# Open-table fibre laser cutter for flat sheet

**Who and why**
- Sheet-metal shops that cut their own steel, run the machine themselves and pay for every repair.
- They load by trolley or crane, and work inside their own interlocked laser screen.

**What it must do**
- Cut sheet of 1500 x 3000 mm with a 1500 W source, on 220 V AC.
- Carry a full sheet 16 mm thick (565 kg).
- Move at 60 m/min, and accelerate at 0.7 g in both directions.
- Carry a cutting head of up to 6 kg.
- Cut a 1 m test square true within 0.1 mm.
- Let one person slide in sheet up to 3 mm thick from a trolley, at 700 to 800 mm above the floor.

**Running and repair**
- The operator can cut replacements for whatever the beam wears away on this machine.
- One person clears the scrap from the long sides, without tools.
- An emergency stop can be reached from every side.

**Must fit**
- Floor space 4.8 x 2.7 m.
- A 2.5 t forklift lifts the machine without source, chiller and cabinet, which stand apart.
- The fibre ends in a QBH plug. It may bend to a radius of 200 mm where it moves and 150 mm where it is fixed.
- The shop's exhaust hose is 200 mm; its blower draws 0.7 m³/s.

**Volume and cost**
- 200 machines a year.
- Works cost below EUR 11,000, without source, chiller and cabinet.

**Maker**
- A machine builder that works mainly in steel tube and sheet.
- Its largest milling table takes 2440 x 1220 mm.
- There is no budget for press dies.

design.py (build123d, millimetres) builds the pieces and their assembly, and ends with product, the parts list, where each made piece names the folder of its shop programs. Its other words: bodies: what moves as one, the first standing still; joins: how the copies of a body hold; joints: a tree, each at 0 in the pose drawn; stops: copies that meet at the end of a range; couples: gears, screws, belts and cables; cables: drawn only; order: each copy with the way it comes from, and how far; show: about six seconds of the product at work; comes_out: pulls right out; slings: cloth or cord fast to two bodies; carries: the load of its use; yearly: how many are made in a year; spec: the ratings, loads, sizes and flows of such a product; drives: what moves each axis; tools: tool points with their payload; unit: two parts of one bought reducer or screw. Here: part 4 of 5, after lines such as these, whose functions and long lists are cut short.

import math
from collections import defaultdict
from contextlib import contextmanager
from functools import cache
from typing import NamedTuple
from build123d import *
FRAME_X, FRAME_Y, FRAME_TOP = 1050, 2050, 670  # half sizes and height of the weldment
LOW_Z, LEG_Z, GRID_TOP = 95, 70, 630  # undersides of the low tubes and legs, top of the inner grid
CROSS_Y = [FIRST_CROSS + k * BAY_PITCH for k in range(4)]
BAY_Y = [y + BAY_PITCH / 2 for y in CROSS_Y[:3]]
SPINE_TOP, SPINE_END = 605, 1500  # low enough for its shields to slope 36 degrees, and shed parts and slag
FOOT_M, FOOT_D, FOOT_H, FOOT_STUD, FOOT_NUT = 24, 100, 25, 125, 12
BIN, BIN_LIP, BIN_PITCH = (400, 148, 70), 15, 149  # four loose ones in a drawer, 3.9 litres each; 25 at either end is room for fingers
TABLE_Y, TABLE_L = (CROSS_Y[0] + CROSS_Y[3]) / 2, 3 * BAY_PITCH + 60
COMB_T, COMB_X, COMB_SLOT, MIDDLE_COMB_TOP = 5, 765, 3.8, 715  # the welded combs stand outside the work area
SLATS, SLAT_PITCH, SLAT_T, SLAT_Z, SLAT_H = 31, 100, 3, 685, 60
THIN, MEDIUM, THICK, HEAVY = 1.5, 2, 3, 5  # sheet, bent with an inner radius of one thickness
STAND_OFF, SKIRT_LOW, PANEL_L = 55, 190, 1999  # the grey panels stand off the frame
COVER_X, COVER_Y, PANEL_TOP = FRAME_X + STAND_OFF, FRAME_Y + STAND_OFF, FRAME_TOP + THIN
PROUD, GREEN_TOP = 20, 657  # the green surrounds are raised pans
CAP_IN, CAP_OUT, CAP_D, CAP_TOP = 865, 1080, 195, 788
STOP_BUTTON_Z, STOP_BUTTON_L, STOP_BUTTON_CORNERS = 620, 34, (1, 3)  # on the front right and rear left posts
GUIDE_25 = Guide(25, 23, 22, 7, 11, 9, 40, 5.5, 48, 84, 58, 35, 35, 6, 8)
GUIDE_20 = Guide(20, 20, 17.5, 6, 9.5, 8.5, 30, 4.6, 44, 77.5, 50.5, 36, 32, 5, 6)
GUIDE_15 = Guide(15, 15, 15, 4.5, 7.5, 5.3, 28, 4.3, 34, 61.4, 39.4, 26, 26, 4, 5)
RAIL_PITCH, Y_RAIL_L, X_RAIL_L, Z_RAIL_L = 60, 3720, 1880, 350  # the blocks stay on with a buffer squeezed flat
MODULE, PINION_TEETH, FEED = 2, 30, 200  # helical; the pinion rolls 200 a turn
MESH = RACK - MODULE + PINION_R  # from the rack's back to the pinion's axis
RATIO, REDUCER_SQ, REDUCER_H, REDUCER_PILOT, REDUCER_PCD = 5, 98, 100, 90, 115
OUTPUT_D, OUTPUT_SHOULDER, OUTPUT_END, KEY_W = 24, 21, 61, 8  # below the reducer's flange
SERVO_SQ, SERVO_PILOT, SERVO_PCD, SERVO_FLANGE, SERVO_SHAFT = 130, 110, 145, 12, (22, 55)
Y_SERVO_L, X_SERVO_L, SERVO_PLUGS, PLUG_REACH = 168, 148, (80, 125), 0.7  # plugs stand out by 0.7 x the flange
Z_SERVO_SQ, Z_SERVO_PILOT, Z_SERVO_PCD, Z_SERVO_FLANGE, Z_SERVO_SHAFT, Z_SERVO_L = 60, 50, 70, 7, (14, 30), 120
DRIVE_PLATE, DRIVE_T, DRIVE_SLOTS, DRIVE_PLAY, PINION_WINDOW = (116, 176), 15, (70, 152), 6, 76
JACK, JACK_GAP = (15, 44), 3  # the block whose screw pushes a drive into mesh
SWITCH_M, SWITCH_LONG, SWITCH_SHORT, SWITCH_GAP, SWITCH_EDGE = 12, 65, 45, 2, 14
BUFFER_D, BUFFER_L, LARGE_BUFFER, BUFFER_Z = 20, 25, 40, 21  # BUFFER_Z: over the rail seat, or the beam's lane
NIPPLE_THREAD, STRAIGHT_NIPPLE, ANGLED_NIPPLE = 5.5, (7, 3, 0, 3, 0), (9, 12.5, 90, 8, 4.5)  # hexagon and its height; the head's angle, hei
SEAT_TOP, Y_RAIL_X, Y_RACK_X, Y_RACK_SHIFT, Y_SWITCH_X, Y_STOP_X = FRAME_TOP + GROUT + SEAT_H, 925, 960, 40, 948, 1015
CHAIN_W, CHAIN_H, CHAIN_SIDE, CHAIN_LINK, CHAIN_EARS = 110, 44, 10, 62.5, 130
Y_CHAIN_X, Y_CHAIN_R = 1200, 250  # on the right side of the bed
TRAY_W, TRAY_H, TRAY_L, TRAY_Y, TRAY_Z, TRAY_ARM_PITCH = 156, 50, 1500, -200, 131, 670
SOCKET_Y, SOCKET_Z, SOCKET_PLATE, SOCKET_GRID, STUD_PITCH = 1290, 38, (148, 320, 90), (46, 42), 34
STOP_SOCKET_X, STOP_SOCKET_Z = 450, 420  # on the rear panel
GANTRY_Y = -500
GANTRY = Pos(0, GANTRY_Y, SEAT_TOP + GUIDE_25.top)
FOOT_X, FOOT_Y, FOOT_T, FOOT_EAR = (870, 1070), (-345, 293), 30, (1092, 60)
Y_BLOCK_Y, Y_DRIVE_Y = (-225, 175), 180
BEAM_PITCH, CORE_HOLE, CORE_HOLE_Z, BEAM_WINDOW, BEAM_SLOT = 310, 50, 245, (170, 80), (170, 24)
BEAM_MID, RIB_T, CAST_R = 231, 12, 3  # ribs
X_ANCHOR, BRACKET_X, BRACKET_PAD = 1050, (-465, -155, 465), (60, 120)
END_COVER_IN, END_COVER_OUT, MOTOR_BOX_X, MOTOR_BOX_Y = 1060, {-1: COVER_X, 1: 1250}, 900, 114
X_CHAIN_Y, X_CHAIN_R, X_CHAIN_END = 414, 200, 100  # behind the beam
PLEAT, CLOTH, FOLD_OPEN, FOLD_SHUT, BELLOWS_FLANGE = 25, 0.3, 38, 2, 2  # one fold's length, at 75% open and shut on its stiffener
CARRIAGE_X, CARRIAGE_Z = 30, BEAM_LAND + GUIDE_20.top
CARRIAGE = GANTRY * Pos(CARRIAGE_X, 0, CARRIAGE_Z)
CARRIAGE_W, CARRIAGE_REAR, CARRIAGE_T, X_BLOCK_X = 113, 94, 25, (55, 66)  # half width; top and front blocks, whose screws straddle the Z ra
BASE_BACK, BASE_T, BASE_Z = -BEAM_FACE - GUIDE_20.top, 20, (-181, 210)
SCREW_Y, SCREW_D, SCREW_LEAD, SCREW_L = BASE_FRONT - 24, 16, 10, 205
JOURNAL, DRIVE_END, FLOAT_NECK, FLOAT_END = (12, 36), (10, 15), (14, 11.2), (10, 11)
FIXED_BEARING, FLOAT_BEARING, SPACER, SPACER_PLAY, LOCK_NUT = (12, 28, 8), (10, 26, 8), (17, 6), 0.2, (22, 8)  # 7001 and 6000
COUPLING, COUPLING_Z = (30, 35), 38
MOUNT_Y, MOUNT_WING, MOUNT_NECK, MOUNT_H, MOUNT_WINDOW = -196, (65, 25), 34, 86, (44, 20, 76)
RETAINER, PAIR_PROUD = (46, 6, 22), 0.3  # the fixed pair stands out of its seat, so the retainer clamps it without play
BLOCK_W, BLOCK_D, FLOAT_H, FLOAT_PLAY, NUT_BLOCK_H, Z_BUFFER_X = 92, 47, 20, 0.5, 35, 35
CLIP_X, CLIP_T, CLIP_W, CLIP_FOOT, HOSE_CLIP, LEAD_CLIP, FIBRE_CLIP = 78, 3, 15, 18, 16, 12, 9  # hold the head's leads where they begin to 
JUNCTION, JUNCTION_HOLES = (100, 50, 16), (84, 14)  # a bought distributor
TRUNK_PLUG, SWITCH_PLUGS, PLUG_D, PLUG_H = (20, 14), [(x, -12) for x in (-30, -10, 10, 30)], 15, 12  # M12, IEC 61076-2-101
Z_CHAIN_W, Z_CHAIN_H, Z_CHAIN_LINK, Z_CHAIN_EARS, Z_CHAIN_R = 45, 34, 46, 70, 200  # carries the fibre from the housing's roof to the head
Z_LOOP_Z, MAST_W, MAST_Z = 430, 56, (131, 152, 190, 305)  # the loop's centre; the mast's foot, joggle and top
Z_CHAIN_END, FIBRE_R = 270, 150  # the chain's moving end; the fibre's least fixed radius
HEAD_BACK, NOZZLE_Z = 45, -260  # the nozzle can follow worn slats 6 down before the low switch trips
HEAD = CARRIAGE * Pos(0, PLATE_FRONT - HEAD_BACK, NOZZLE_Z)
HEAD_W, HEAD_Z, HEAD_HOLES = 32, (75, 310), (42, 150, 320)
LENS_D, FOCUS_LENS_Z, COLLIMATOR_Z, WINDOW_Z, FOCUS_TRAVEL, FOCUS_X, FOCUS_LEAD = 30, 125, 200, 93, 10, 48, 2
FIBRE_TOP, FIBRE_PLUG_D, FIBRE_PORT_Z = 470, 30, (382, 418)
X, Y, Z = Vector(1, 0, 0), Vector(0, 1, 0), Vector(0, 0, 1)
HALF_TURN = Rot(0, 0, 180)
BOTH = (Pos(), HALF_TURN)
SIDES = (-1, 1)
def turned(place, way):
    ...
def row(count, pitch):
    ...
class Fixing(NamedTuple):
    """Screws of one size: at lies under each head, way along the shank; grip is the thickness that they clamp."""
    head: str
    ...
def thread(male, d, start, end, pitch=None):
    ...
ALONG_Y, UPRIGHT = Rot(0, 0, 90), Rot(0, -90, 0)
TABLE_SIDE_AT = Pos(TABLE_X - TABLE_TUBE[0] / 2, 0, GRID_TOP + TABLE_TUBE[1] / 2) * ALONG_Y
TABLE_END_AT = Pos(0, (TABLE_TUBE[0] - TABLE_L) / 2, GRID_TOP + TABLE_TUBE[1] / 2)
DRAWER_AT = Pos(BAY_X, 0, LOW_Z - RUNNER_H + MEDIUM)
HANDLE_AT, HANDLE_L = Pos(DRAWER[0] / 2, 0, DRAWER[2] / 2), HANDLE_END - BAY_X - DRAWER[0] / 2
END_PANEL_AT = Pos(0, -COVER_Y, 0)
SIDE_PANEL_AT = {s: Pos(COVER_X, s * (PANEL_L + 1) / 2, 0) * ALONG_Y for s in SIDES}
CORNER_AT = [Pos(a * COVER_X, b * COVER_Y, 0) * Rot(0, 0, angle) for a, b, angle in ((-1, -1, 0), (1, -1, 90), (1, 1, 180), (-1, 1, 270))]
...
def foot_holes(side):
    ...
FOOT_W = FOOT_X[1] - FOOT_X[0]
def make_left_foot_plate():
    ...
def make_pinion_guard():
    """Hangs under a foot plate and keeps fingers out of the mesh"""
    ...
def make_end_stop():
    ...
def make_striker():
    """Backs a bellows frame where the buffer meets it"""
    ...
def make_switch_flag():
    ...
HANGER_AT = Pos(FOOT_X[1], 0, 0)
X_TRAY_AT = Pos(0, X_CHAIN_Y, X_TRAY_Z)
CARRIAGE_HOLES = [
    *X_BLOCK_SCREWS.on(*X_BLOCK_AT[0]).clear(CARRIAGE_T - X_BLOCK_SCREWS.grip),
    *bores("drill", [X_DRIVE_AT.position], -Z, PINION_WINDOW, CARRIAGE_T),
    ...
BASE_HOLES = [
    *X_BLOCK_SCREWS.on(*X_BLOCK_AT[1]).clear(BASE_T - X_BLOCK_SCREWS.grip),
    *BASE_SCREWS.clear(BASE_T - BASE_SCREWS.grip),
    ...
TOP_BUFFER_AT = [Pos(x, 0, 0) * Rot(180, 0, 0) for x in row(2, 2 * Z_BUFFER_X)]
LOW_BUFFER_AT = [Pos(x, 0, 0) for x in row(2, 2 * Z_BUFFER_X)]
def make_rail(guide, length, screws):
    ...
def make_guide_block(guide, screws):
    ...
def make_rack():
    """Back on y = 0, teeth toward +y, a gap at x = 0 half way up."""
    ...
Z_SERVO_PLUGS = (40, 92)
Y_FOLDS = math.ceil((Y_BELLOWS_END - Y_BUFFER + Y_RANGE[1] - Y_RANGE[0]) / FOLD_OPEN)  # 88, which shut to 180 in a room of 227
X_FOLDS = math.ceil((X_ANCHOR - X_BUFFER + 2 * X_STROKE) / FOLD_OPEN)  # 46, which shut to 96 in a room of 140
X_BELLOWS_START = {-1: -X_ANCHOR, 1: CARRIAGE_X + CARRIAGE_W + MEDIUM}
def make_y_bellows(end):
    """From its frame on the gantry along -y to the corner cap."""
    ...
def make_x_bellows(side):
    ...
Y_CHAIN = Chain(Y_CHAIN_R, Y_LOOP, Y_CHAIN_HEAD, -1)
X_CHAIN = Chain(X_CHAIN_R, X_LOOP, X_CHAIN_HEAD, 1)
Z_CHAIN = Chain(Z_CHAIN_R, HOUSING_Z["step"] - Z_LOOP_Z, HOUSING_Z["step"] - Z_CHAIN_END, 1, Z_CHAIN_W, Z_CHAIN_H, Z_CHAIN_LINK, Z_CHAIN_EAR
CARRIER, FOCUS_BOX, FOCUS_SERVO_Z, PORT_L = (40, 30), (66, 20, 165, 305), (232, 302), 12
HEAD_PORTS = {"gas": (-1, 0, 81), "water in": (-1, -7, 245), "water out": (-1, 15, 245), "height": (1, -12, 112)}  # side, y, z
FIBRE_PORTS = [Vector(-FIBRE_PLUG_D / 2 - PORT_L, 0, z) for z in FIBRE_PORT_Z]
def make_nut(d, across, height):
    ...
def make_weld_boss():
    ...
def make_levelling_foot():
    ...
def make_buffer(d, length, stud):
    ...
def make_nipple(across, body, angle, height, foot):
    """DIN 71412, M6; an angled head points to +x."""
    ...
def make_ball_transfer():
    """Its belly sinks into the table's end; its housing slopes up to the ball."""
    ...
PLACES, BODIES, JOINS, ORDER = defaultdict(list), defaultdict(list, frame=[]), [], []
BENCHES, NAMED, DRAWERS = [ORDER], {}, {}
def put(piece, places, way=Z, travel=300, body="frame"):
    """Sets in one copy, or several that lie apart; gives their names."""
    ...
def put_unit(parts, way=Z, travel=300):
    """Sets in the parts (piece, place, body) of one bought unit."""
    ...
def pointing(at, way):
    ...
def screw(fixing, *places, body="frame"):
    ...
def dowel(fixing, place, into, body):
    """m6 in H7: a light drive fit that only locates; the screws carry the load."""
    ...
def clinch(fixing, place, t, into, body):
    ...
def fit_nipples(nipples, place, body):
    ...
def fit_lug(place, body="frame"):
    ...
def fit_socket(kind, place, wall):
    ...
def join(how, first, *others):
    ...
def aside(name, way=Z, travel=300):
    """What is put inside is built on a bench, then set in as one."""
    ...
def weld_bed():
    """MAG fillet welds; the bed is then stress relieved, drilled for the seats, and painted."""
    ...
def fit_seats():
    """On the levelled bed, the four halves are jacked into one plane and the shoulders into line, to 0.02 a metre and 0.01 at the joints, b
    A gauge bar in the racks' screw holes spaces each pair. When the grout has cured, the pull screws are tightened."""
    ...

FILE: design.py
def fit_drawers():
    for s, side in zip(SIDES[::-1], BOTH):
        for k, y in enumerate(BAY_Y):
            name, place = f"Drawer {len(DRAWERS) + 1}", Pos(0, y, 0) * side * DRAWER_AT
            with aside(name, X * s, 900):
                drawer = put("Scrap drawer", place, body=name)
                join("weld", drawer, put("Drawer handle", place * HANDLE_AT, X * s, 50, name))
                for loose in put("Scrap bin", [place * Pos(0, shift, MEDIUM) for shift in row(4, BIN_PITCH)], body=name):
                    join("rests", loose, drawer)
            DRAWERS[name] = (place, drawer, NAMED["runners", s, k][0])


def fit_panels():
    walls = [(END_PANEL_AT, "End surround"), (HALF_TURN * END_PANEL_AT, "Rear surround")]
    walls += [(side * SIDE_PANEL_AT[s], f"{hand} hand surround") for side in BOTH for s, hand in zip(SIDES, ("Left", "Right"))]
    for k, corner in enumerate(CORNER_AT):
        with aside(f"corner {k + 1}"):
            join("weld", put("Button post" if k in STOP_BUTTON_CORNERS else "Corner post", corner), put("Corner plate", corner), put("Corner stay", corner, -Z, 50))
            if k in STOP_BUTTON_CORNERS:
                button = corner * STOP_BUTTON_AT
                out = turned(button, Z)
                put("Stop button", button, out, 45)
                put("Stop button nut", pointing(button.position - out * THIN, -out), -out, 45)
        screw(CORNER_SCREWS, corner)
    for k, (wall, green) in enumerate(walls):
        inward, rear = turned(wall, Y), green == "Rear surround"
        bosses = REAR_GREEN_SCREWS if rear else GREEN_SCREWS
        with aside(f"wall {k + 1}", -inward):
            surround_copy = put(green, wall, -inward)
            join("weld", surround_copy, *put("Weld boss", [pointing(p, inward) for p in bosses.on(wall).deeper(PROUD)], inward, 40))  # projection welds
            put("Rear panel" if rear else "Grey panel", wall, inward)
            screw(bosses, wall)
            if rear:
                fit_socket("Stop", wall * STOP_SOCKET_AT, THIN)
        screw(PANEL_TOP_SCREWS, wall)
        screw(PANEL_LOW_SCREWS, wall)


def fit_rack(place, seat, body):
    """It is clamped to the shoulder, set to its neighbour's pitch by a gauge rack, and screwed down. Its body is soft and comes with a pilot hole of 5.7:
    through this, rack and seat are drilled and reamed together to 6 H7, blown clean, and dowelled."""
    name = put("Rack", place, body=body)
    screw(RACK_SCREWS, place, body=body)
    dowel(RACK_DOWEL, place, seat, body)
    return name


def fit_buffer(stop, body):
    return put("Large buffer", stop * STOP_BUFFER_AT, turned(stop, -X), 20, body)


def fit_flags(places, body):
    put("Switch flag", places, Z, 50, body)
    screw(FLAG_SCREWS, *places, body=body)


def fit_strikers(places, body):
    put("Striker", places, -Z, 50, body)
    screw(STRIKER_SCREWS, *places, body=body)


def fit_switch(piece, face, out, reach, body):
    """An inductive switch, screwed in from behind and locked by a nut."""
    put(piece, pointing(face, out), out, reach + 5, body)
    put("Switch nut", pointing(face + out * reach, out), out, 30, body)


def fit_drive(name, place, servo, rack_place, body, plugs=Pos()):
    """Servo, reducer and pinion on their plate, pushed into mesh by the jack screw and clamped."""
    pinion, rotor, base = name + " pinion", name + " rotor", place * Pos(0, 0, DRIVE_T)
    mesh = base * Rot(0, 0, -(rack_place.inverse() * place).position.X * 360 / FEED)
    motor = base * Pos(0, 0, REDUCER_H)
    with aside(name + " drive"):
        put("Drive plate", place, body=body)
        _, output, hub = put_unit([("Reducer case", base, body), ("Reducer output", mesh, pinion), ("Reducer input", base, rotor)])
        screw(REDUCER_SCREWS, base, body=body)
        gear = put("Pinion", mesh, -Z, 60, pinion)
        put("End washer", mesh * Pos(PINION_SCREW.at[0]), -Z, 20, pinion)
        screw(PINION_SCREW, mesh, body=pinion)
        motor_parts = put_unit([(servo + " case", motor * plugs, body), (servo + " rotor", motor, rotor)])
        screw(SERVO_SCREWS, motor, body=body)
        join("clamp", hub, motor_parts[1])
    put("Clamp washer", [Pos(p) for p in CLAMP_SCREWS.on(place).deeper(CLAMP_WASHER)], Z, 20, body)
    screw(CLAMP_SCREWS, place, body=body)
    NAMED[name] = dict(place=place, body=body, gear=gear, output=output, hub=hub, motor=motor_parts)


def fit_jack(place, body):
    jack, out = place * JACK_AT, turned(place, X)
    put("Jack block", jack, body=body)
    screw(JACK_SCREWS, jack, body=body)
    screw(Fixing("Set", 6, 25, [(DRIVE_PLATE[0] / 2 + 25, 0, JACK[0] / 2)], -X, 0), place, body=body)
    put("Nut M6", pointing((jack * Pos(JACK[0] / 2, 0, JACK[0] / 2)).position, out), out, 10, body)


def fit_distributor(place, t, carrier, body):
    clinch(JUNCTION_SCREWS, place, t, carrier, body)
    put("Distributor", place, Z, 40, body)
    screw(JUNCTION_SCREWS, place, body=body)


def fit_y_axis():
    for s in SIDES:
        put("Y rail", Y_RAIL_AT[s])
        screw(Y_RAIL_SCREWS, Y_RAIL_AT[s])
        put("Y block", [GANTRY * at for at in Y_BLOCK_AT[s]], -Y, 1700, "gantry")
        for e in SIDES:
            NAMED["Y rack", s, e] = fit_rack(Y_RACK_AT[s, e], SEAT_NAME[s, e] + "-1", "frame")
            NAMED["Y buffer", s, e] = fit_buffer(BED_STOP_AT[s, e], "frame")
    fit_flags(list(Y_FLAG_AT.values()), "frame")
    with aside("gantry"):
        beam = put("Beam", GANTRY, body="gantry")
        for s, hand in zip(SIDES, ("Left", "Right")):
            dowel(LEG_DOWELS[s], GANTRY, beam, "gantry")
            put(f"{hand} foot plate", GANTRY * FOOT_AT[s], -Z, 100, "gantry")
            screw(LEG_SCREWS[s], GANTRY, body="gantry")
            fit_strikers([GANTRY * at for at in Y_STRIKER_AT[s]], "gantry")
            fit_nipples(Y_NIPPLES[s], GANTRY, "gantry")
            put("Pinion guard", GANTRY * GUARD_AT[s], -Z, 50, "gantry")
            screw(GUARD_SCREWS, GANTRY * GUARD_AT[s], body="gantry")
            for e in SIDES:
                NAMED["Y frame", s, e] = put("Y bellows frame", GANTRY * Y_FRAME_AT[s, e], Y * e, 50, "gantry")
                screw(Y_FRAME_SCREWS[e], GANTRY * FOOT_AT[s], body="gantry")
        for rail, blocks in zip(X_RAIL_AT, X_BLOCK_AT):
            put("X rail", GANTRY * rail, turned(rail, Z), 50, "gantry")
            screw(X_RAIL_SCREWS, GANTRY * rail, body="gantry")
            put("X block", [CARRIAGE * at for at in blocks], X, 1200, "carriage")
        put("Slot cover", GANTRY, Z, 50, "gantry")
        screw(SLOT_COVER_SCREWS, GANTRY, body="gantry")
        NAMED["X rack"] = fit_rack(GANTRY * X_RACK_AT, beam, "gantry")
        fit_flags([GANTRY * at for at in X_FLAG_AT], "gantry")
        for s, stop in X_STOP_AT.items():
            put("End stop", GANTRY * stop, body="gantry")
            screw(STOP_SCREWS, GANTRY * stop, body="gantry")
            NAMED["X buffer", s] = fit_buffer(GANTRY * stop, "gantry")
        fit_lug(GANTRY * GANTRY_LUG_AT, "gantry")
    for s, name in zip(SIDES, ("Y left", "Y right")):
        screw(Y_BLOCK_SCREWS, *(GANTRY * at for at in Y_BLOCK_AT[s]), body="gantry")
        for x, y in Y_SWITCH_AT[s]:
            fit_switch("Long switch", (GANTRY * Pos(x, y, Y_SWITCH_Z)).position, Z, FOOT_T - Y_SWITCH_Z, "gantry")
        fit_jack(GANTRY * Y_DRIVE_AT[s], "gantry")
        fit_drive(name, GANTRY * Y_DRIVE_AT[s], "Y servo", Y_RACK_AT[s, -1], "gantry")


def fit_carriage():
    on = dict(body="carriage")
    with aside("carriage body"):
        dowel(BASE_DOWELS, CARRIAGE, put("Carriage plate", CARRIAGE, **on), "carriage")
        fit_strikers([CARRIAGE * at for at in X_STRIKER_AT], "carriage")
        fit_nipples(CARRIAGE_NIPPLES, CARRIAGE, "carriage")
        put("Gusset", [CARRIAGE * at for at in GUSSET_AT], **on)
        screw(GUSSET_LOW_SCREWS, *(CARRIAGE * at for at in GUSSET_AT), **on)
    screw(X_BLOCK_SCREWS, *(CARRIAGE * at for at in X_BLOCK_AT[0]), **on)
    with aside("Z base unit", -Y):
        dowel(FLOAT_DOWELS, CARRIAGE * FLOAT_AT, put("Z base", CARRIAGE, -Y, **on), "carriage")
        fit_nipples(BASE_NIPPLES, CARRIAGE, "carriage")
        for at in CARRIAGE_LUG_AT.values():
            fit_lug(CARRIAGE * at, "carriage")
    screw(BASE_SCREWS, CARRIAGE, **on)
    screw(GUSSET_FRONT_SCREWS, *(CARRIAGE * at for at in GUSSET_AT), **on)
    screw(X_BLOCK_SCREWS, *(CARRIAGE * at for at in X_BLOCK_AT[1]), **on)
    for x, z in Z_SWITCH_AT:
        fit_switch("Short switch", (CARRIAGE * Pos(x, Z_SWITCH_Y, z)).position, Y, BASE_BACK - Z_SWITCH_Y, "carriage")
    for x, y in X_SWITCH_AT:
        fit_switch("Long switch", (CARRIAGE * Pos(x, y, X_SWITCH_Z)).position, Z, CARRIAGE_T - X_SWITCH_Z, "carriage")
    fit_jack(CARRIAGE * X_DRIVE_AT, "carriage")
    fit_drive("X", CARRIAGE * X_DRIVE_AT, "X servo", GANTRY * X_RACK_AT, "carriage", HALF_TURN)
    for s in SIDES:
        NAMED["X frame", s] = put("X bellows frame", CARRIAGE * Pos(s * (CARRIAGE_W + MEDIUM / 2) - MEDIUM / 2, 0, 0), X * s, 50, **on)
        screw(X_FRAME_SCREWS[s], CARRIAGE, **on)
        screw(X_FRAME_LOW_SCREW[s], CARRIAGE, **on)


def fit_z_axis():
    on, spin = dict(body="carriage"), "Z screw"
    mount, low, nut = CARRIAGE * MOUNT_AT, CARRIAGE * FLOAT_AT, CARRIAGE * NUT_BLOCK_AT
    hung = mount * Pos(0, 0, -PAIR_PROUD)
    bearing = lambda name, place, way: put_unit([(name + " inner ring", place, spin), (name + " outer ring", place, "carriage")], way, 70)
    put("Z rail", [CARRIAGE * at for at in Z_RAIL_AT], -Y, 50, **on)
    screw(Z_RAIL_SCREWS, *(CARRIAGE * at for at in Z_RAIL_AT), **on)
    put("Z block", [CARRIAGE * at for at in Z_BLOCK_AT], Z, 300, "slide")
    with aside("Z drive", -Y, 150):
        shaft, NAMED["ball nut"] = put_unit([("Ball screw", hung, spin), ("Ball nut", nut, "slide")])
        dowel(NUT_BLOCK_DOWELS, nut, put("Nut block", nut, Z, 180, "slide"), "slide")
        screw(NUT_SCREWS, nut, body="slide")
        with aside("fixed bearing", Z, 70):
            put("Z motor mount", mount, **on)
            for k in (1, 0):
                bearing("Fixed bearing", hung * Pos(0, 0, k * FIXED_BEARING[2]), -Z)
            put("Bearing retainer", hung, -Z, 30, **on)
            screw(RETAINER_SCREWS, hung, **on)
            NAMED["top buffers"] = put("Buffer", [mount * at for at in TOP_BUFFER_AT], -Z, 15, **on)
        put("Bearing spacer", hung * Pos(0, 0, 2 * FIXED_BEARING[2]), Z, 80, spin)
        put("Lock nut", hung * Pos(0, 0, 2 * FIXED_BEARING[2] + SPACER[1]), Z, 80, spin)
        coupling = put("Coupling", mount * Pos(0, 0, COUPLING_Z), Z, 60, spin)
        motor = mount * Pos(0, 0, MOUNT_H)
        NAMED["Z motor"] = put_unit([("Z servo case", motor * Rot(0, 0, -90), "carriage"), ("Z servo rotor", motor, spin)], Z, 60)
        join("clamp", coupling, shaft, NAMED["Z motor"][1])
        screw(Z_SERVO_SCREWS, motor, **on)
        put("Coupling cover", mount, -Y, 30, **on)
        screw(COVER_SCREWS, mount, **on)
        put("Lower bearing block", low, -Z, 40, **on)
        NAMED["low buffers"] = put("Buffer", [low * at for at in LOW_BUFFER_AT], Z, 15, **on)
        bearing("Lower bearing", low * Pos(0, 0, FLOAT_PLAY - FLOAT_H), -Z)
        join("snap", shaft, put("Circlip", low * Pos(0, 0, FLOAT_PLAY - FLOAT_H - 1), -Z, 20, spin))
        put("Bearing retainer", low * Pos(0, 0, -FLOAT_H), -Z, 30, **on)
        screw(RETAINER_SCREWS, low * Pos(0, 0, -FLOAT_H), **on)
    dowel(MOUNT_DOWELS, mount, "Z base-1", "carriage")
    screw(MOUNT_SCREWS, mount, **on)
    screw(FLOAT_SCREWS, low, **on)
    with aside("head plate unit", -Y, 100):
        dowel(HEAD_DOWELS, HEAD, put("Head plate", CARRIAGE, -Y, 100, "slide"), "slide")
        fit_nipples(PLATE_NIPPLES, CARRIAGE, "slide")
    screw(Z_BLOCK_SCREWS, *(CARRIAGE * at for at in Z_BLOCK_AT), body="slide")
    screw(NUT_BLOCK_SCREWS, nut, body="slide")
    for s, piece in zip(SIDES, ("Hose clip", "Lead clip")):
        put(piece, CARRIAGE * CLIP_AT[s], Z, 40, **on)
        screw(CLIP_SCREW, CARRIAGE * CLIP_AT[s], **on)


def fit_chains():
    on = dict(body="gantry")
    for s in SIDES:
        put("Y chain tray", Pos(Y_CHAIN_X, TRAY_Y + s * TRAY_L / 2, TRAY_Z) * ALONG_Y, X)
    screw(TRAY_SCREWS, *(Pos(Y_CHAIN_X, ARM_Y[k], TRAY_Z) for k in (0, 1, 2, 4)))
    with aside("socket plate"):
        put("Socket plate", SOCKET_PLATE_AT)
        for name, at in SOCKET_AT.items():
            fit_socket(LEADS[name][2], SOCKET_PLATE_AT * pointing(at, Y), HEAVY)
        for place in STUD_AT.values():
            fit_lug(place)
            put("Nut M6", place * pointing((0, 0, -HEAVY), -Z), turned(place, -Z), 20)
    fit_lug(FRAME_LUG_AT)
    put_unit([("Y chain fixed run", Y_CHAIN_AT, "frame"), ("Y chain moving run", Y_CHAIN_AT, "gantry")], Z, 700)
    screw(CHAIN_END_SCREWS, Pos(Y_CHAIN_X, ARM_Y[3], TRAY_Z))
    screw(SOCKET_PLATE_SCREWS, Pos(Y_CHAIN_X, ARM_Y[5], TRAY_Z))
    put("Chain hanger", GANTRY * HANGER_AT, **on)
    screw(HANGER_SCREWS, GANTRY, **on)
    screw(Y_CHAIN_SCREWS, GANTRY, **on)
    with aside("chain arm", Y):
        arm, clip = put("Chain arm", CARRIAGE, body="carriage"), CARRIAGE * FIBRE_CLIP_AT
        fit_distributor(CARRIAGE * ARM_JUNCTION_AT, HEAVY, arm, "carriage")
        clinch(CLIP_SCREW, clip, HEAVY, arm, "carriage")
        put("Fibre clip", clip, -X, 40, "carriage")
        screw(CLIP_SCREW, clip, body="carriage")
    screw(ARM_SCREWS, CARRIAGE, body="carriage")
    duct = GANTRY * DUCT_AT
    with aside("X tray", Y):  # spot welded
        tray = put("X chain tray", GANTRY * X_TRAY_AT, **on)
        brackets = put("Tray bracket", [GANTRY * Pos(x, 0, 0) for x in BRACKET_X], -Y, 50, **on)
        floor = put("Duct floor", duct, **on)
        join("weld", tray, *brackets)
        join("weld", floor, *brackets[:2])
        clinch(X_TRAY_SCREWS, GANTRY, MEDIUM, tray, "gantry")
        for s in SIDES:
            clinch(DUCT_SCREWS[s], duct, MEDIUM, floor, "gantry")
        fit_distributor(duct * DUCT_JUNCTION_AT, MEDIUM, floor, "gantry")
        join("snap", floor, put("Grommet", duct * Pos(DUCT_ENTRY), Z, 20, **on))
        put_unit([("X chain fixed run", X_CHAIN_AT, "gantry"), ("X chain moving run", X_CHAIN_AT, "carriage")], Z, 600)
        screw(X_TRAY_SCREWS, GANTRY, **on)
    screw(BRACKET_SCREWS, *(GANTRY * Pos(x, 0, 0) for x in BRACKET_X), **on)
    with aside("duct hood"):
        join("weld", put("Duct hood", duct, **on), *(put("Duct end", duct * Pos(s * (DUCT_L - THIN) / 2 - THIN / 2, 0, 0), X * s, 50, **on) for s in SIDES))
    for s in SIDES:
        screw(DUCT_SCREWS[s], duct, **on)
    screw(X_CHAIN_SCREWS, CARRIAGE, body="carriage")

def fit_covers():
    """Seams of the covers are TIG welded and ground."""
    on = dict(body="gantry")
    for s, hand in zip(SIDES, ("Left", "Right")):
        with aside(f"{hand} anchor"):
            anchor = put(f"{hand} bellows anchor", GANTRY * Pos(s * X_ANCHOR, 0, 0), **on)
            clinch(END_TOP_SCREWS[s], GANTRY, THICK, anchor, "gantry")
        screw(ANCHOR_SCREWS[s], GANTRY, **on)
        outer = s * END_COVER_OUT[s]
        with aside(f"{hand} end cover", Z, 500):
            band = put(f"{hand} cover band", GANTRY, **on)
            join("weld", band, put(f"{hand} cover cheek", GANTRY * Pos(outer - (s + 1) * THIN / 2, 0, 0), X * s, 50, **on))
            join("weld", band, put(f"{hand} motor cheek", GANTRY * Pos(s * MOTOR_BOX_X, 0, 0), X * -s, 50, **on))
        screw(END_TOP_SCREWS[s], GANTRY, **on)
        screw(MOTOR_BOX_SCREWS[s], GANTRY, **on)
        join("glue", put(f"{hand} beam bellows", GANTRY * Pos(X_BELLOWS_START[s], 0, 0), Z, 300, **on), anchor, NAMED["X frame", s])  # hook-and-loop tape, which peels off for service
    for e, end in zip(SIDES, ("Front", "Rear")):
        cloths = put(f"{end} rail bellows", [GANTRY * FOOT_AT[s] * Pos(0, FOOT_Y[e > 0] + e * MEDIUM, 0) * Rot(0, 0, 90 + 90 * e) for s in SIDES], Z, 300)
        place = Rot(0, 0, 90 + 90 * e) * SILL_AT
        with aside(f"{end} sill"):
            sill = put("Sill", place)
            for s in SIDES:
                hood = put("Cap hood", place * Pos(s * (CAP_IN + CAP_OUT) / 2, 0, 0))
                cheeks = put("Cap cheek", [place * Pos(s * x - THIN / 2, 0, 0) for x in (CAP_IN + THIN / 2, CAP_OUT - THIN / 2)])
                join("weld", hood, *cheeks)
                join("weld", sill, cheeks[0])
                join("glue", cloths[s * e < 0], hood, NAMED["Y frame", -s * e, e])  # hook-and-loop tape
        screw(SILL_SCREWS, place)
    with aside("Z housing", Z, 650):
        band = put("Housing band", CARRIAGE, body="carriage")
        clinch(Z_CHAIN_FOOT_SCREWS, CARRIAGE, THIN, band, "carriage")
        cheeks = [put(piece, CARRIAGE * Pos(s * (CARRIAGE_W + THIN / 2) - THIN / 2, 0, 0), X * s, 50, "carriage") for s, piece in zip(SIDES, ("Housing cheek", "Right housing cheek"))]
        join("weld", band, *cheeks)
        join("snap", cheeks[1], put("Grommet", CARRIAGE * pointing((CARRIAGE_W, *FIBRE_ENTRY), X), X, 20, "carriage"))
    for s in SIDES:
        screw(HOUSING_BASE_SCREWS[s], CARRIAGE, body="carriage")
        screw(HOUSING_GUSSET_SCREW[s], CARRIAGE, body="carriage")
    with aside("Z chain", Z.rotate(Axis.X, 15), 450):
        put_unit([("Z chain fixed run", Z_CHAIN_AT, "carriage"), ("Z chain moving run", Z_CHAIN_AT, "slide")])
        put("Fibre mast", CARRIAGE, Y, 50, "slide")
        screw(Z_CHAIN_SCREWS, CARRIAGE, body="slide")
    screw(MAST_SCREWS, CARRIAGE, body="slide")
    screw(Z_CHAIN_FOOT_SCREWS, CARRIAGE, body="carriage")


def fit_table():
    middle, on_edge = Pos(0, TABLE_Y, 0), lambda x, z: Pos(x - COMB_T / 2, TABLE_Y, z) * Plane.YZ.location
    with aside("table"):
        ends = put("Table end", [middle * side * TABLE_END_AT for side in BOTH])
        sides = put("Table side", [middle * side * TABLE_SIDE_AT for side in BOTH])
        combs = put("Slat comb", [on_edge(s * COMB_X, GRID_TOP) for s in SIDES])
        for end in ends:
            join("weld", end, *sides, *combs)
        balls = [middle * TABLE_END_AT * at for at in BALL_AT] + [middle * HALF_TURN * TABLE_END_AT * at for at in BALL_AT]
        put("Ball transfer", balls, Z, 40)
        screw(BALL_SCREWS, *balls)
    bolted = [Pos(0, y, 0) * side for y in CROSS_Y for side in BOTH]
    put("Toothed washer", [Pos(p) for p in TABLE_SCREW.on(*bolted).deeper(LUG_WASHER)], Z, 110)
    screw(TABLE_SCREW, *bolted)
    middle_comb = put("Middle comb", on_edge(0, SPINE_TOP))
    join("rests", middle_comb, "Spine-1")
    for slat in put("Slat", [Pos(0, TABLE_Y + y + SLAT_T / 2, SLAT_Z) * Plane.XZ.location for y in row(SLATS, SLAT_PITCH)], Z, 70):
        join("rests", slat, *combs, middle_comb)


def fit_head():
    fixed = [(piece, HEAD, "slide") for piece in ("Head body", "Window drawer", "Ceramic ring", "Nozzle", "Fibre plug")]
    fixed += [("Lens", HEAD * Pos(0, 0, FOCUS_LENS_Z), "slide"), ("Cover glass", HEAD * Pos(0, 0, WINDOW_Z), "slide"), ("Focus servo", HEAD * Pos(FOCUS_X, 0, 0), "slide")]
    moving = [(piece, HEAD * Pos(0, 0, COLLIMATOR_Z), "lens") for piece in ("Lens carrier", "Lens")] + [("Focus screw", HEAD * Pos(FOCUS_X, 0, 0), "Focus screw")]
    put_unit(fixed + moving, -Y, 150)
    screw(HEAD_SCREWS, HEAD, body="slide")
    fit_lug(HEAD * HEAD_LUG_AT, "slide")


for stage in (weld_bed, fit_seats, fit_panels, fit_table, fit_y_axis, fit_carriage, fit_z_axis, fit_chains, fit_covers, fit_head, fit_drawers):
    stage()


# ================================================================ leads and hoses
LAYER = 8  # the layers lie above and below the chain's middle
POWER_Z, ENCODER_Z = (FOOT_T + REDUCER_H + z for z in SERVO_PLUGS)
ON = {"frame": Pos(), "gantry": GANTRY, "carriage": CARRIAGE, "slide": HEAD}


def cable(d, sheath, *legs):
    """A cable from its corners. Each leg is (body, bend radius, corner, corner, ...), in that body's own frame."""
    corners = [(body, (ON[body] * Pos(p)).position, radius) for body, radius, *points in legs for p in points]
    ways = [(b[1] - a[1]).normalized() for a, b in zip(corners, corners[1:])]
    through = [[*corners[0][:2], ways[0]]]
    for (body, at, radius), a, b in zip(corners[1:], ways, ways[1:]):
        back = radius * math.tan(math.radians(a.get_angle(b)) / 2)
        for point, way in ((at - a * back, a), (at + b * back, b)):
            if (point - through[-1][1]).length > 1:
                through.append([body, point, way])
    return {"d": d, "finish": f"{sheath} rubber", "through": [*through, [*corners[-1][:2], ways[-1]]]}


def lane(name):
    """How far a lead lies from the middle of its layer."""
    layer = GANTRY_LEADS if name in GANTRY_LEADS else CARRIAGE_LEADS
    widths, k = [1.1 * d for d, _, _ in layer.values()], list(layer).index(name)
    return sum(widths[:k]) + (widths[k] - sum(widths)) / 2


def in_port(name):
    """Just inside one of the head's hose ports."""
    side, y, z = HEAD_PORTS[name]
    return (HEAD * Pos(side * (HEAD_W + PORT_L - 2), y, z)).position


def least_radius(name):
    return FIBRE_R if name == "fibre" else 3 * LEADS[name][0]


def off_lug(place, length=15):
    """The first two corners of a wire that leaves an earth lug."""
    end = (place * Pos(0, 0, LUG_WASHER) * Pos(LUG_END)).position
    return end, end + turned(place, X) * length


def off_plate(name):
    """A lead's corners from its socket or stud, until it is clear of the plate."""
    if name in STUD_AT:
        end, above = off_lug(STUD_AT[name])
        return end, above, above - Y * 100
    socket = SOCKET_PLATE_AT.position + SOCKET_AT[name] - Y * (SOCKET_L + BACK_SHELL[LEADS[name][2]])
    return socket, socket - Y * 55


def through_y_chain(name, y):
    """From the socket along the tray, round the loop, and to the foot of its rise inside the right cover."""
    x = Y_CHAIN_X + lane(name)
    radius = Y_CHAIN_R + (LAYER if name in GANTRY_LEADS else -LAYER)
    middle, back = Y_CHAIN_LOW + Y_CHAIN_R - GANTRY.position.Z, Y_CHAIN_AT.position.Y + Y_LOOP - GANTRY_Y - radius
    return [("frame", least_radius(name), *off_plate(name), (x, SOCKET_Y - 330, middle - radius + GANTRY.position.Z)),
            ("gantry", radius, (x, back, middle - radius), (x, back, middle + radius)), ("gantry", least_radius(name), (x, y, middle + radius))], x


def on_plug(place, plug, rise):
    """The last two corners of a lead that comes down into a plug."""
    top = (place * Pos(*plug, JUNCTION[2] + PLUG_H)).position
    return top + Z * rise, top


def gantry_lead(name, y, z, *rest):
    legs, x = through_y_chain(name, y)
    return cable(*LEADS[name][:2], *legs, ("gantry", least_radius(name), (x, y, z), *rest))


def y_motor_lead(name, side, y, z):
    x = side * (Y_RACK_X + MESH - 0.62 * SERVO_SQ)
    return gantry_lead(name, y, z, (x, y, z), (x, Y_DRIVE_Y - SERVO_SQ / 8, z))


def through_x_chain(name):
    """Along the hollow beam as a ribbon, out of a rear window, down into the tray and round the loop."""
    inside = lane("fibre") - lane(name)
    y, tray_y, turn = 58 - inside, X_CHAIN_Y + lane(name), STATION_X[5] - 20 - inside
    legs, x = through_y_chain(name, y)
    back = X_CHAIN_FIXED + X_LOOP - X_CHAIN_R - CARRIAGE_X
    return [*legs, ("gantry", least_radius(name), (x, y, BEAM_MID)), ("gantry", FIBRE_R + inside, (turn, y, BEAM_MID)), ("gantry", FIBRE_R + 10 - inside, (turn, tray_y, BEAM_MID)),
            ("gantry", FIBRE_R, (385, tray_y, BEAM_MID), (160, tray_y, X_CHAIN_LOW)),
            ("carriage", X_CHAIN_R, *((back, tray_y, X_CHAIN_LOW + k * X_CHAIN_R - CARRIAGE_Z) for k in (0, 2)))]


X_PLUG_Y, Z_PLUG_Y = X_DRIVE_AT.position.Y + PLUG_REACH * SERVO_SQ, SCREW_Y + PLUG_REACH * Z_SERVO_SQ
X_POWER_Z, X_ENCODER_Z = (CARRIAGE_T + DRIVE_T + REDUCER_H + z for z in SERVO_PLUGS)
Z_POWER_Z, Z_ENCODER_Z = (BASE_Z[1] + MOUNT_H + z for z in Z_SERVO_PLUGS)
LEAD_Z, SIGNAL_Z, OVER_SERVO = BASE_Z[1] + CLIP_T + HOSE_CLIP / 2, BASE_Z[1] + CLIP_T + LEAD_CLIP / 2, 312  # heights at which leads cross the housing


def carriage_lead(name, x, z, corners, *legs):
    """Turns back over the chain's end, and enters the housing from behind at x and z."""
    y, end = X_CHAIN_Y + lane(name), X_CHAIN_END + 45
    return cable(*LEADS[name][:2], *through_x_chain(name), ("carriage", least_radius(name), (end, y, X_CHAIN_RUN_Z), (end, y, z), (x, y, z), *corners), *legs)


def head_lead(name, x, z, bow):
    """Hangs in a bow from the housing's mouth to its port on the head."""
    side, y, height = HEAD_PORTS[name]
    drop = (side * 78, bow - HEAD.position.Y + CARRIAGE.position.Y, height + 70)
    return carriage_lead(name, x, z, [(x, bow, z)], ("slide", least_radius(name), drop, (side * 78, y, height), (side * (HEAD_W + PORT_L), y, height)))


def switch_lead(body, *corners):
    return cable(4, "black", (body, 12, *corners))


def y_switch_lead(plug, x, y, *way_in):
    """From a switch through the beam, and up into the duct."""
    out = -BEAM_PITCH + 6 * (plug - 1)
    over, top = on_plug(DUCT_AT * DUCT_JUNCTION_AT, SWITCH_PLUGS[plug], 20 + 12 * plug)
    return switch_lead("gantry", (x, y, SWITCH_LONG + Y_SWITCH_Z), (x, y, 70), *way_in, (out, *way_in[-1][1:]), (out, 230, way_in[-1][2]), (out, 230, over.Z), over, top)


def rear_switch_way(side):
    return [(side * 925, y, z) for y, z in ((250, 70), (105, 70), (105, 197), (55, 197))]


def carriage_switch_lead(plug, *corners):
    over, top = on_plug(ARM_JUNCTION_AT, SWITCH_PLUGS[plug], 20)
    return switch_lead("carriage", *corners, over - Y * 45, over, top)


def stop_lead(corner, side, *way):
    """Down a corner post, along the panels' lower fold, and up to the socket in the rear panel."""
    start, rise = (CORNER_AT[corner] * STOP_BUTTON_AT * Pos(7.3, 0, 10 - STOP_BUTTON_L)).position, STOP_SOCKET_X + side * 150
    end = Vector(STOP_SOCKET_X, COVER_Y - SOCKET_L - BACK_SHELL["Stop"], STOP_SOCKET_Z)
    return cable(5, "black", ("frame", 15, start, *((x, y, SKIRT_LOW + 5) for x, y in ((start.X, start.Y), *way, (rise, GAP_Y))), (rise, GAP_Y, end.Z), (rise, end.Y - 35, end.Z), end - Y * 35, end))


GAP_X, GAP_Y = FRAME_X + 30, FRAME_Y + 30  # between frame and panels
GANTRY_TRUNK, CARRIAGE_TRUNK = on_plug(DUCT_AT * DUCT_JUNCTION_AT, TRUNK_PLUG, 60), on_plug(ARM_JUNCTION_AT, TRUNK_PLUG, 0)[1]
Z_SWITCH_END, X_SWITCH_END = Z_SWITCH_Y + SWITCH_SHORT, X_SWITCH_Z + SWITCH_LONG
FIBRE_Y, FIBRE_ARCH = X_CHAIN_Y + lane("fibre"), Z_LOOP_Z + Z_CHAIN_R
BED_STUD, FRAME_LUG, GANTRY_LUG, HEAD_LUG = off_lug(STUD_AT["bed earth"]), off_lug(FRAME_LUG_AT, 40), off_lug(GANTRY_LUG_AT), off_lug(HEAD_LUG_AT, 30)
CARRIAGE_LUG = {s: off_lug(at, 25) for s, at in CARRIAGE_LUG_AT.items()}
HEAD_OUTLET = HEAD.inverse() * Pos(in_port("water out") - X * 2)
CABLES = [
    cable(*EARTH[:2], ("frame", 12, *BED_STUD, *((COVER_X + 28, SOCKET_Y + 40, z) for z in (BED_STUD[1].Z, FRAME_LUG[1].Z)), *FRAME_LUG[::-1])),
    gantry_lead("gantry earth", -76, GANTRY_LUG[0].Z, (Y_CHAIN_X + lane("gantry earth"), GANTRY_LUG[0].Y, GANTRY_LUG[0].Z), GANTRY_LUG[0]),
    carriage_lead("carriage earth", -60, LEAD_Z, [(-60, 200, LEAD_Z), (-88, 120, 205), (-88, -85, 205), *CARRIAGE_LUG[-1][::-1]]),
    cable(*EARTH[:2], ("carriage", 12, *CARRIAGE_LUG[1], (CLIP_X - 2, -85, 190), (CLIP_X - 2, -85, SIGNAL_Z - 3), (CLIP_X - 2, -305, SIGNAL_Z - 3)),
          ("slide", 12, (CLIP_X - 2, -57, HEAD_LUG[0].Z + 60), *HEAD_LUG[::-1])),
    stop_lead(1, 1, (GAP_X, 100 - FRAME_Y), (GAP_X, FRAME_Y + 5), (FRAME_X + 5, GAP_Y)), stop_lead(3, -1, (100 - FRAME_X, GAP_Y)),
    y_motor_lead("left power", -1, -58, POWER_Z), y_motor_lead("left encoder", -1, -60, ENCODER_Z),
    y_motor_lead("right power", 1, -46, POWER_Z), y_motor_lead("right encoder", 1, -44, ENCODER_Z),
    gantry_lead("gantry trunk", -52, ENCODER_Z, (-BEAM_PITCH, -52, ENCODER_Z), (-BEAM_PITCH, 215, ENCODER_Z), (-BEAM_PITCH, 215, GANTRY_TRUNK[0].Z), *GANTRY_TRUNK),
    carriage_lead("X power", 0, LEAD_Z + 12, [(0, 280, LEAD_Z + 12), (0, 220, X_POWER_Z), (0, X_PLUG_Y, X_POWER_Z)]),
    carriage_lead("X encoder", -30, LEAD_Z, [(-30, 220, LEAD_Z), (-30, 170, X_ENCODER_Z), (0, 120, X_ENCODER_Z), (0, X_PLUG_Y, X_ENCODER_Z)]),
    *(carriage_lead(name, x, LEAD_Z, [(x, 240, LEAD_Z), (x, 130, OVER_SERVO), (x, -50, OVER_SERVO), (0, -90, z), (0, Z_PLUG_Y, z)]) for name, x, z in (("Z power", -16, Z_POWER_Z), ("Z encoder", 28, Z_ENCODER_Z))),
    carriage_lead("carriage trunk", CARRIAGE_TRUNK.X, LEAD_Z, [(CARRIAGE_TRUNK.X, CARRIAGE_TRUNK.Y, LEAD_Z), CARRIAGE_TRUNK]),
    carriage_lead("focus", CLIP_X + 2.5, SIGNAL_Z, [(CLIP_X + 2.5, -250, SIGNAL_Z)], ("slide", least_radius("focus"), (FOCUS_X, 0, FOCUS_BOX[3] + 40), (FOCUS_X, 0, FOCUS_BOX[3]))),
    head_lead("height", CLIP_X - 3, SIGNAL_Z + 2, -285), head_lead("gas", 4 - CLIP_X, LEAD_Z, -285), head_lead("water in", -3 - CLIP_X, LEAD_Z + 3, -255),
    # The water goes through the head, on through a jumper to the fibre's plug, and back from there.
    cable(*LEADS["water out"][:2], ("slide", least_radius("water out"), HEAD_OUTLET.position, HEAD_OUTLET.position - X * 22, FIBRE_PORTS[0] - X * 39, FIBRE_PORTS[0])),
    carriage_lead("water out", -3 - CLIP_X, LEAD_Z - 3, [(-3 - CLIP_X, -225, LEAD_Z - 3), (-100, -330, LEAD_Z - 3)],
                  ("slide", least_radius("water out"), FIBRE_PORTS[1] + Vector(-30, -80, 0), FIBRE_PORTS[1] - X * 30, FIBRE_PORTS[1])),
    cable(*LEADS["fibre"][:2], *through_x_chain("fibre"), ("carriage", FIBRE_R, *((x, y, X_CHAIN_RUN_Z) for x, y in ((FIBRE_TURN_X, FIBRE_Y), (FIBRE_TURN_X, FIBRE_RISE_Y), (0, FIBRE_RISE_Y)))),
          ("slide", Z_CHAIN_R, *((0, y, FIBRE_ARCH - NOZZLE_Z) for y in (2 * Z_CHAIN_R, 0)), (0, 0, FIBRE_TOP))),
    y_switch_lead(0, *Y_SWITCH_AT[-1][0], *rear_switch_way(-1)), y_switch_lead(2, *Y_SWITCH_AT[1][0], *rear_switch_way(1)),
    y_switch_lead(1, *Y_SWITCH_AT[1][1], (1040, -200, 45), (1040, -110, 45), (1068, -110, 45), (1068, 45, 45), (1068, 45, 197)),
    *(carriage_switch_lead(plug, (x, y, X_SWITCH_END), (x, y, 168), (x, 120, 168)) for (x, y), plug in zip(X_SWITCH_AT, (0, 3))),
    *(carriage_switch_lead(plug, (x, Z_SWITCH_END, z), (x, -80, z), *corners) for (x, z), plug, corners in zip(Z_SWITCH_AT, (1, 2), (
        [(30, -80, 165), (78, -80, 165), (78, 100, 165), (20, 130, 175)], [(88, -80, 177), (88, 100, 177), (40, 140, 177)]))),
]


def copies(piece, shape):
    return [place * shape for place in PLACES[piece]]


# ================================================================ pieces
GREEN, GREY, BLACK = "#2a9a58 paint", "#4d5058 paint", "#17181b paint"
STEEL, SHEET, ALLOY = "mild steel S235", "steel DC01", "aluminium 6061-T6"


def made(material, finish, *names):
    return {name: {"folder": name.lower().replace(" ", "_"), "material": material, "finish": finish} for name in names}


def bought(what, material, finish, grams, threads=None):
    return {"bought": what, "material": material, "finish": finish, "grams": grams, **({"threads": threads} if threads else {})}


def guide_set(axis, guide, length, screws, rail_grams, block_grams):
    what = f"profile rail and carriage {guide.size}, standard, {length} long, two carriages"
    return {f"{axis} rail": bought(what, "bearing steel", "ground steel", rail_grams), f"{axis} block": bought(what, "bearing steel", "ground steel", block_grams, screws.threads(guide.deep))}


def servo_set(axis, what, case_grams, rotor_grams):
    return {f"{axis} servo case": bought(what, "aluminium", "black paint", case_grams), f"{axis} servo rotor": bought(what, "steel", "bright steel", rotor_grams)}


def chain_set(axis, chain, fixed_grams, moving_grams):
    what = f"cable chain {chain.width - 2 * CHAIN_SIDE} x {chain.height - 9}, radius {chain.radius}, snap-open, with tie-off combs at both ends"
    threads = [thread(False, h.d, h.at, h.at + h.way * h.depth) for h in chain.head_holes()]
    return {f"{axis} chain fixed run": bought(what, "PA6-GF30", "black plastic", fixed_grams), f"{axis} chain moving run": bought(what, "PA6-GF30", "black plastic", moving_grams, threads)}


def upright_thread(male, d, start, end, pitch=None):
    return [thread(male, d, (0, 0, start), (0, 0, end), pitch)]


REDUCER = "planetary reducer 5:1, size 98, 50 N m, 100 N m peak, clamp hub 22"
RACK_SET = "helical rack and pinion set, module 2, 30 teeth, hardened and ground"
BALL_SCREW = f"ball screw and nut 16 x 10, thread {SCREW_L} long, 10.8 kN"
BELLOWS = f"{PLEAT} deep in {CLOTH} cloth, {FOLD_OPEN} open and {FOLD_SHUT} shut"
LASER_HEAD = "fibre laser cutting head 1.5 kW, QBH, F100 / F125, with 24 V focus servo motor, lead screw, and height sensor with amplifier"
SWITCH = "inductive proximity switch M12 x 1, {} long, flush, 4 mm on steel and aluminium, 24 V, PNP, normally closed"
STANDARD = {"Cap": "ISO4762", "Button": "ISO7380", "Set": "ISO4026"}
PIECES = {
    **made(STEEL, BLACK, "Side tube", "End tube", "Low side tube", "Low end tube", "Tie tube", "Leg", "Post", "Cross member", "Spine", "Spine cap", "Outlet plate", "Outlet elbow", "Outlet spigot", "Foot pad",
           "Tray arm", *SEAT_NAME.values(), "Hopper side", "Hopper end", "Table side", "Table end", "Socket plate", "Chain hanger", "Chain arm",
           "Bed stop", "Drawer runner", "Scrap drawer", "Drawer handle", "Fibre mast"),
    **made(STEEL, "blackened steel", "End stop", "Jack block", "Striker", "Switch flag"),
    **made(STEEL, "dark grey steel", "Slat", "Slat comb", "Middle comb", "Spine shield", "Cross shield"),
    **made(SHEET, BLACK, "Rear deck", "Y chain tray", "Y bellows frame", "X bellows frame", "Left bellows anchor", "Right bellows anchor", "Tray bracket",
           "X chain tray", "Duct floor", "Pinion guard", "Slot cover", "Coupling cover", "Scrap bin"),
    **made(SHEET, GREY, "Grey panel", "Rear panel", "Corner post", "Button post", "Corner plate", "Corner stay", "Sill", "Cap hood", "Cap cheek"),
    **made(SHEET, GREEN, "End surround", "Rear surround", "Left hand surround", "Right hand surround", "Left cover band", "Right cover band", "Left cover cheek", "Right cover cheek",
           "Left motor cheek", "Right motor cheek", "Duct hood", "Duct end", "Housing band", "Housing cheek", "Right housing cheek"),
    **made("aluminium A356", "aluminium", "Beam"),
    **made(ALLOY, "aluminium", "Left foot plate", "Right foot plate", "Drive plate", "Carriage plate", "Z base", "Gusset", "Z motor mount", "Bearing retainer", "Lower bearing block", "Nut block", "Head plate"),
    **made("steel C45", "bright steel", "Bearing spacer"),
    **guide_set("Y", GUIDE_25, Y_RAIL_L, Y_BLOCK_SCREWS, 11940, 510),
    **guide_set("X", GUIDE_20, X_RAIL_L, X_BLOCK_SCREWS, 4150, 300),
    **guide_set("Z", GUIDE_15, Z_RAIL_L, Z_BLOCK_SCREWS, 510, 180),
    **servo_set("Y", "AC servo motor 220 V 1.5 kW, 2000 rpm, 7.2 N m, flange 130, 23-bit encoder", 5400, 2100),
    **servo_set("X", "AC servo motor 220 V 1 kW, 2000 rpm, 4.8 N m, flange 130, 23-bit encoder", 4800, 1700),
    **servo_set("Z", "AC servo motor 220 V 400 W, 3000 rpm, 1.3 N m, flange 60, 23-bit encoder, 24 V holding brake", 1300, 400),
    **chain_set("Y", Y_CHAIN, 2600, 2900),
    **chain_set("X", X_CHAIN, 900, 2200),
    **chain_set("Z", Z_CHAIN, 110, 420),
    "Rack": bought(RACK_SET, "steel C45", "bright steel", 7000),
    "Pinion": bought(RACK_SET, "case-hardening steel 16MnCr5", "blackened steel", 650),
    "Reducer case": bought(REDUCER, "aluminium", "aluminium", 2700, REDUCER_SCREWS.threads(17) + SERVO_SCREWS.on(Pos(0, 0, REDUCER_H)).threads(17)),
    "Reducer output": bought(REDUCER, "steel", "bright steel", 800, upright_thread(False, 8, -OUTPUT_END, 20 - OUTPUT_END)),
    "Reducer input": bought(REDUCER, "steel", "bright steel", 500),
    "End washer": bought("shaft end washer 8.4 x 32 x 3", "steel", "blackened steel", 18),
    "Ball screw": bought(BALL_SCREW, "bearing steel", "bright steel", 340, upright_thread(True, JOURNAL[0], JOURNAL[1], 2 * FIXED_BEARING[2] + SPACER[1] - 1)),
    "Ball nut": bought(BALL_SCREW, "bearing steel", "grey steel", 241),
    "Fixed bearing inner ring": bought("angular contact ball bearing 7001, 12 x 28 x 8", "bearing steel", "bright steel", 7),
    "Fixed bearing outer ring": bought("angular contact ball bearing 7001, 12 x 28 x 8", "bearing steel", "bright steel", 14),
    "Lower bearing inner ring": {"bought": "BEARING 6000"},
    "Lower bearing outer ring": {"bought": "BEARING 6000"},
    "Lock nut": bought("bearing lock nut M12 x 1 with locking screw", "steel", "blackened steel", 12, upright_thread(False, JOURNAL[0], 0, LOCK_NUT[1])),
    "Circlip": {**bought("shaft circlip DIN 471 10 x 1", "spring steel", "blackened steel", 0.4), "flexible": True},
    "Coupling": bought("servo coupling 30 x 35 with clamp hubs, bores 10 and 14, 5 N m", "aluminium", "aluminium", 50),
    **{f"{end} rail bellows": bought(f"flame-resistant rail bellows, {FOOT_W} wide, {end.lower()}, {Y_FOLDS} folds {BELLOWS}", "fabric", "black fabric", 1700) for end in ("Front", "Rear")},  # cloth 480, stiffeners 970, flanges 250
    **{f"{hand} beam bellows": bought(f"flame-resistant beam bellows, {hand.lower()}, {X_FOLDS} folds {BELLOWS}", "fabric", "black fabric", 1500) for hand in ("Left", "Right")},
    "Head body": bought(LASER_HEAD, "aluminium", "#8c8c88 paint", 2700, LUG_SCREW.on(HEAD_LUG_AT).threads(16)),
    "Window drawer": bought(LASER_HEAD, "aluminium", "#4d5058 paint", 110),
    "Lens carrier": bought(LASER_HEAD, "aluminium", "aluminium", 80),
    "Lens": bought(LASER_HEAD, "glass", "clear", 14),
    "Cover glass": bought(LASER_HEAD, "glass", "clear", 6),
    "Focus servo": bought(LASER_HEAD, "steel", "black paint", 300),
    "Focus screw": bought(LASER_HEAD, "steel", "bright steel", 40),
    "Ceramic ring": bought(LASER_HEAD, "ceramic", "white ceramic", 25),
    "Nozzle": bought(LASER_HEAD, "copper", "copper", 40),
    "Fibre plug": bought(LASER_HEAD, "stainless steel 304", "stainless steel", 300),
    **{name: bought(f"polyurethane buffer {d} x {length}, 92 Shore A, stud M{stud.d}", "TPU", "black rubber", grams, upright_thread(True, stud.d, 0, -stud.length))
       for name, d, length, stud, grams in (("Buffer", BUFFER_D, BUFFER_L, BUFFER_STUD, 16), ("Large buffer", LARGE_BUFFER, LARGE_BUFFER, LARGE_BUFFER_STUD, 85))},
    **{name: bought(f"grease nipple M6, DIN 71412 {form}", "steel", "zinc steel", grams, upright_thread(True, 6, 0, -NIPPLE_THREAD))
       for name, form, grams in (("Grease nipple", "A, straight", 3.1), ("Angled grease nipple", "C, 90 degrees", 8.3))},
    "Distributor": bought("passive distributor, four M12 sockets and an M12 trunk plug, 24 V 2 A, IP67, with blanking cap", "PBT", "black plastic", 130),
    "Long switch": bought(SWITCH.format(SWITCH_LONG), "brass", "nickel", 35, upright_thread(True, SWITCH_M, 0, SWITCH_LONG - 2)),
    "Short switch": bought(SWITCH.format(SWITCH_SHORT), "brass", "nickel", 25, upright_thread(True, SWITCH_M, 0, SWITCH_SHORT - 2)),
    "Stop button": bought("emergency stop button 16 mm, 30 mm head, twist release, 2 NC", "PA6", "red plastic", 17, upright_thread(True, 16, 0, -9.5, 1)),
    "Stop button nut": bought("fixing ring M16 x 1", "PA6", "grey plastic", 1.5, upright_thread(False, 16, 0, 4, 1)),
    **{f"{kind} socket": bought(what, "brass", "nickel", grams, upright_thread(True, SOCKET_M[kind], 0, -SOCKET_L, 1.5)) for kind, what, grams in (
        ("Power", "panel socket M25, 6 pins, 630 V 28 A, settable key, with back shell and gland, IP67", 110),
        *((kind, f"panel socket M16, {pins} pins, 60 V 3 A, settable key, with back shell and gland, IP67", 45) for kind, pins in (("Encoder", 12), ("Signal", 8), ("Stop", 4))),
        ("Gas", "bulkhead union M16 for tube 8, 25 bar", 40), ("Hose", "bulkhead union M16 for hose 6, 10 bar", 35), ("Fibre", "cable gland M40 with a split insert for 9 mm", 150))},
    **{f"Socket nut M{d}": bought(f"panel nut M{d} x 1.5", "brass", "nickel", grams, upright_thread(False, d, 0, h, 1.5)) for d, h, grams in ((40, 6, 28), (25, 5, 10), (16, 4, 4))},
    **{name: bought(f"rubber-lined P-clip DIN 3016, {d} x {CLIP_W}", "steel", "zinc steel", grams) for name, d, grams in (("Hose clip", HOSE_CLIP, 14), ("Lead clip", LEAD_CLIP, 11), ("Fibre clip", FIBRE_CLIP, 9))},
    "Grommet": {**bought("rubber grommet for a 40 mm hole, 40 x 32, 2 mm panel", "rubber", "black rubber", 7), "flexible": True},
    "Toothed washer": bought("toothed lock washer DIN 6798 A 6.4", "steel", "zinc steel", 0.4),
    "Earth lug": bought("ring cable lug M6, 6 mm2, for the protective earth", "copper", "tin", 4),
    "Grout": bought("filled epoxy grout for machine ways, poured", "epoxy resin", "grey plastic", 2200),
    "Levelling foot": bought("steel machine foot M24 x 100, base 100, 2000 kg", "steel", "zinc steel", 1700, upright_thread(True, FOOT_M, FOOT_H, FOOT_STUD)),
    "Ball transfer": bought("drop-in ball transfer 19, two-hole flange, 25 kg", "steel", "zinc steel", 75),
    "Weld boss": bought("round-base weld nut M6, base 20, barrel 10 x 18.5", "steel", "steel", 11, upright_thread(False, 6, PROUD - THIN, 4)),
    "Foot nut": {"bought": "ISO4035 M24"}, "Nut M6": {"bought": "ISO4032 M6"}, "Switch nut": {"bought": "ISO4035 M12x1"},
    "Clamp washer": {"bought": "ISO7089 M8"}, "Clinch nut": {"bought": "CLINCH M5"},
    **{name: {"bought": f"{STANDARD[name.split()[0]]} {name.split()[2]}"} for name in PLACES if " screw M" in name},
    **{name: {"bought": f"ISO2338 {name.split()[1]}"} for name in PLACES if name.startswith("Dowel")},
}

for name, holes in (("Left foot plate", foot_holes(-1)), ("Right foot plate", foot_holes(1)), ("Carriage plate", CARRIAGE_HOLES), ("Z base", BASE_HOLES)):
    PIECES[name]["threads"] = [thread(False, h.d, h.at, h.at + h.way * h.depth) for h in holes if h.kind == "tap"]


if __name__ == "__main__":
    assembly = Compound(children=[
        *copies("Left beam bellows", make_x_bellows(-1)),  # Left beam bellows
        *copies("Right beam bellows", make_x_bellows(1)),  # Right beam bellows
        *copies("Front rail bellows", make_y_bellows(-1)),  # Front rail bellows
        *copies("Rear rail bellows", make_y_bellows(1)),  # Rear rail bellows
        *copies("Low side tube", make_low_side_tube()),  # Low side tube
        *copies("Leg", make_leg()),  # Leg
        *copies("Foot pad", make_foot_pad()),  # Foot pad
        *copies("Low end tube", make_low_end_tube()),  # Low end tube
        *copies("Tie tube", make_tie_tube()),  # Tie tube
        *copies("Post", make_post()),  # Post
        *copies("Side tube", make_side_tube()),  # Side tube
        *copies("End tube", make_end_tube()),  # End tube
        *copies("Spine", make_spine()),  # Spine
        *copies("Outlet plate", make_outlet_plate()),  # Outlet plate
        *copies("Spine cap", make_spine_cap()),  # Spine cap
        *copies("Outlet elbow", make_outlet_elbow()),  # Outlet elbow
        *copies("Outlet spigot", make_outlet_spigot()),  # Outlet spigot
        *copies("Cross member", make_cross_member()),  # Cross member
        *copies("Hopper end", make_hopper_end()),  # Hopper end
        *copies("Hopper side", make_hopper_side()),  # Hopper side
        *copies("Drawer runner", make_drawer_runner()),  # Drawer runner
        *copies("Scrap drawer", make_scrap_drawer()),  # Scrap drawer
        *copies("Drawer handle", make_drawer_handle()),  # Drawer handle
        *copies("Scrap bin", make_scrap_bin()),  # Scrap bin
        *copies("Bed stop", make_bed_stop()),  # Bed stop
        *copies("Left hand rail seat", make_left_hand_rail_seat()),  # Left hand rail seat
        *copies("Right hand rail seat", make_right_hand_rail_seat()),  # Right hand rail seat
        *copies("Left rear rail seat", make_left_rear_rail_seat()),  # Left rear rail seat
        *copies("Right rear rail seat", make_right_rear_rail_seat()),  # Right rear rail seat
        *copies("Grout", make_grout()),  # Grout
        *copies("Tray arm", make_tray_arm()),  # Tray arm
        *copies("Levelling foot", make_levelling_foot()),  # Levelling foot
        *copies("Foot nut", make_nut(FOOT_M, 36, FOOT_NUT)),  # Foot nut
        *copies("Spine shield", make_spine_shield()),  # Spine shield
        *copies("Cross shield", make_cross_shield()),  # Cross shield
        *copies("Rear deck", make_rear_deck()),  # Rear deck
        *copies("Corner post", make_corner_post()),  # Corner post
        *copies("Button post", make_button_post()),  # Button post
        *copies("Corner plate", make_corner_plate()),  # Corner plate
        *copies("Corner stay", make_corner_stay()),  # Corner stay
        *copies("End surround", make_end_surround()),  # End surround
        *copies("Rear surround", make_rear_surround()),  # Rear surround
        *copies("Weld boss", make_weld_boss()),  # Weld boss
        *copies("Grey panel", make_grey_panel()),  # Grey panel
        *copies("Rear panel", make_rear_panel()),  # Rear panel
        *copies("Left hand surround", make_left_hand_surround()),  # Left hand surround
        *copies("Right hand surround", make_right_hand_surround()),  # Right hand surround
        *copies("Table end", make_table_end()),  # Table end
        *copies("Table side", make_table_side()),  # Table side
        *copies("Slat comb", make_slat_comb()),  # Slat comb
        *copies("Middle comb", make_middle_comb()),  # Middle comb
        *copies("Ball transfer", make_ball_transfer()),  # Ball transfer
        *copies("Slat", make_slat()),  # Slat
        *copies("Y rail", make_rail(GUIDE_25, Y_RAIL_L, Y_RAIL_SCREWS)),  # Y rail
        *copies("Y block", make_guide_block(GUIDE_25, Y_BLOCK_SCREWS)),  # Y block
        *copies("Rack", make_rack()),  # Rack
        *copies("End stop", make_end_stop()),  # End stop
        *copies("Buffer", make_buffer(BUFFER_D, BUFFER_L, BUFFER_STUD)),  # Buffer
        *copies("Large buffer", make_buffer(LARGE_BUFFER, LARGE_BUFFER, LARGE_BUFFER_STUD)),  # Large buffer
        *copies("Striker", make_striker()),  # Striker
        *copies("Switch flag", make_switch_flag()),  # Switch flag
        *copies("Grease nipple", make_nipple(*STRAIGHT_NIPPLE)),  # Grease nipple
        *copies("Angled grease nipple", make_nipple(*ANGLED_NIPPLE)),  # Angled grease nipple
        *copies("Beam", make_beam()),  # Beam
        *copies("Left foot plate", make_left_foot_plate()),  # Left foot plate
        *copies("Pinion guard", make_pinion_guard()),  # Pinion guard
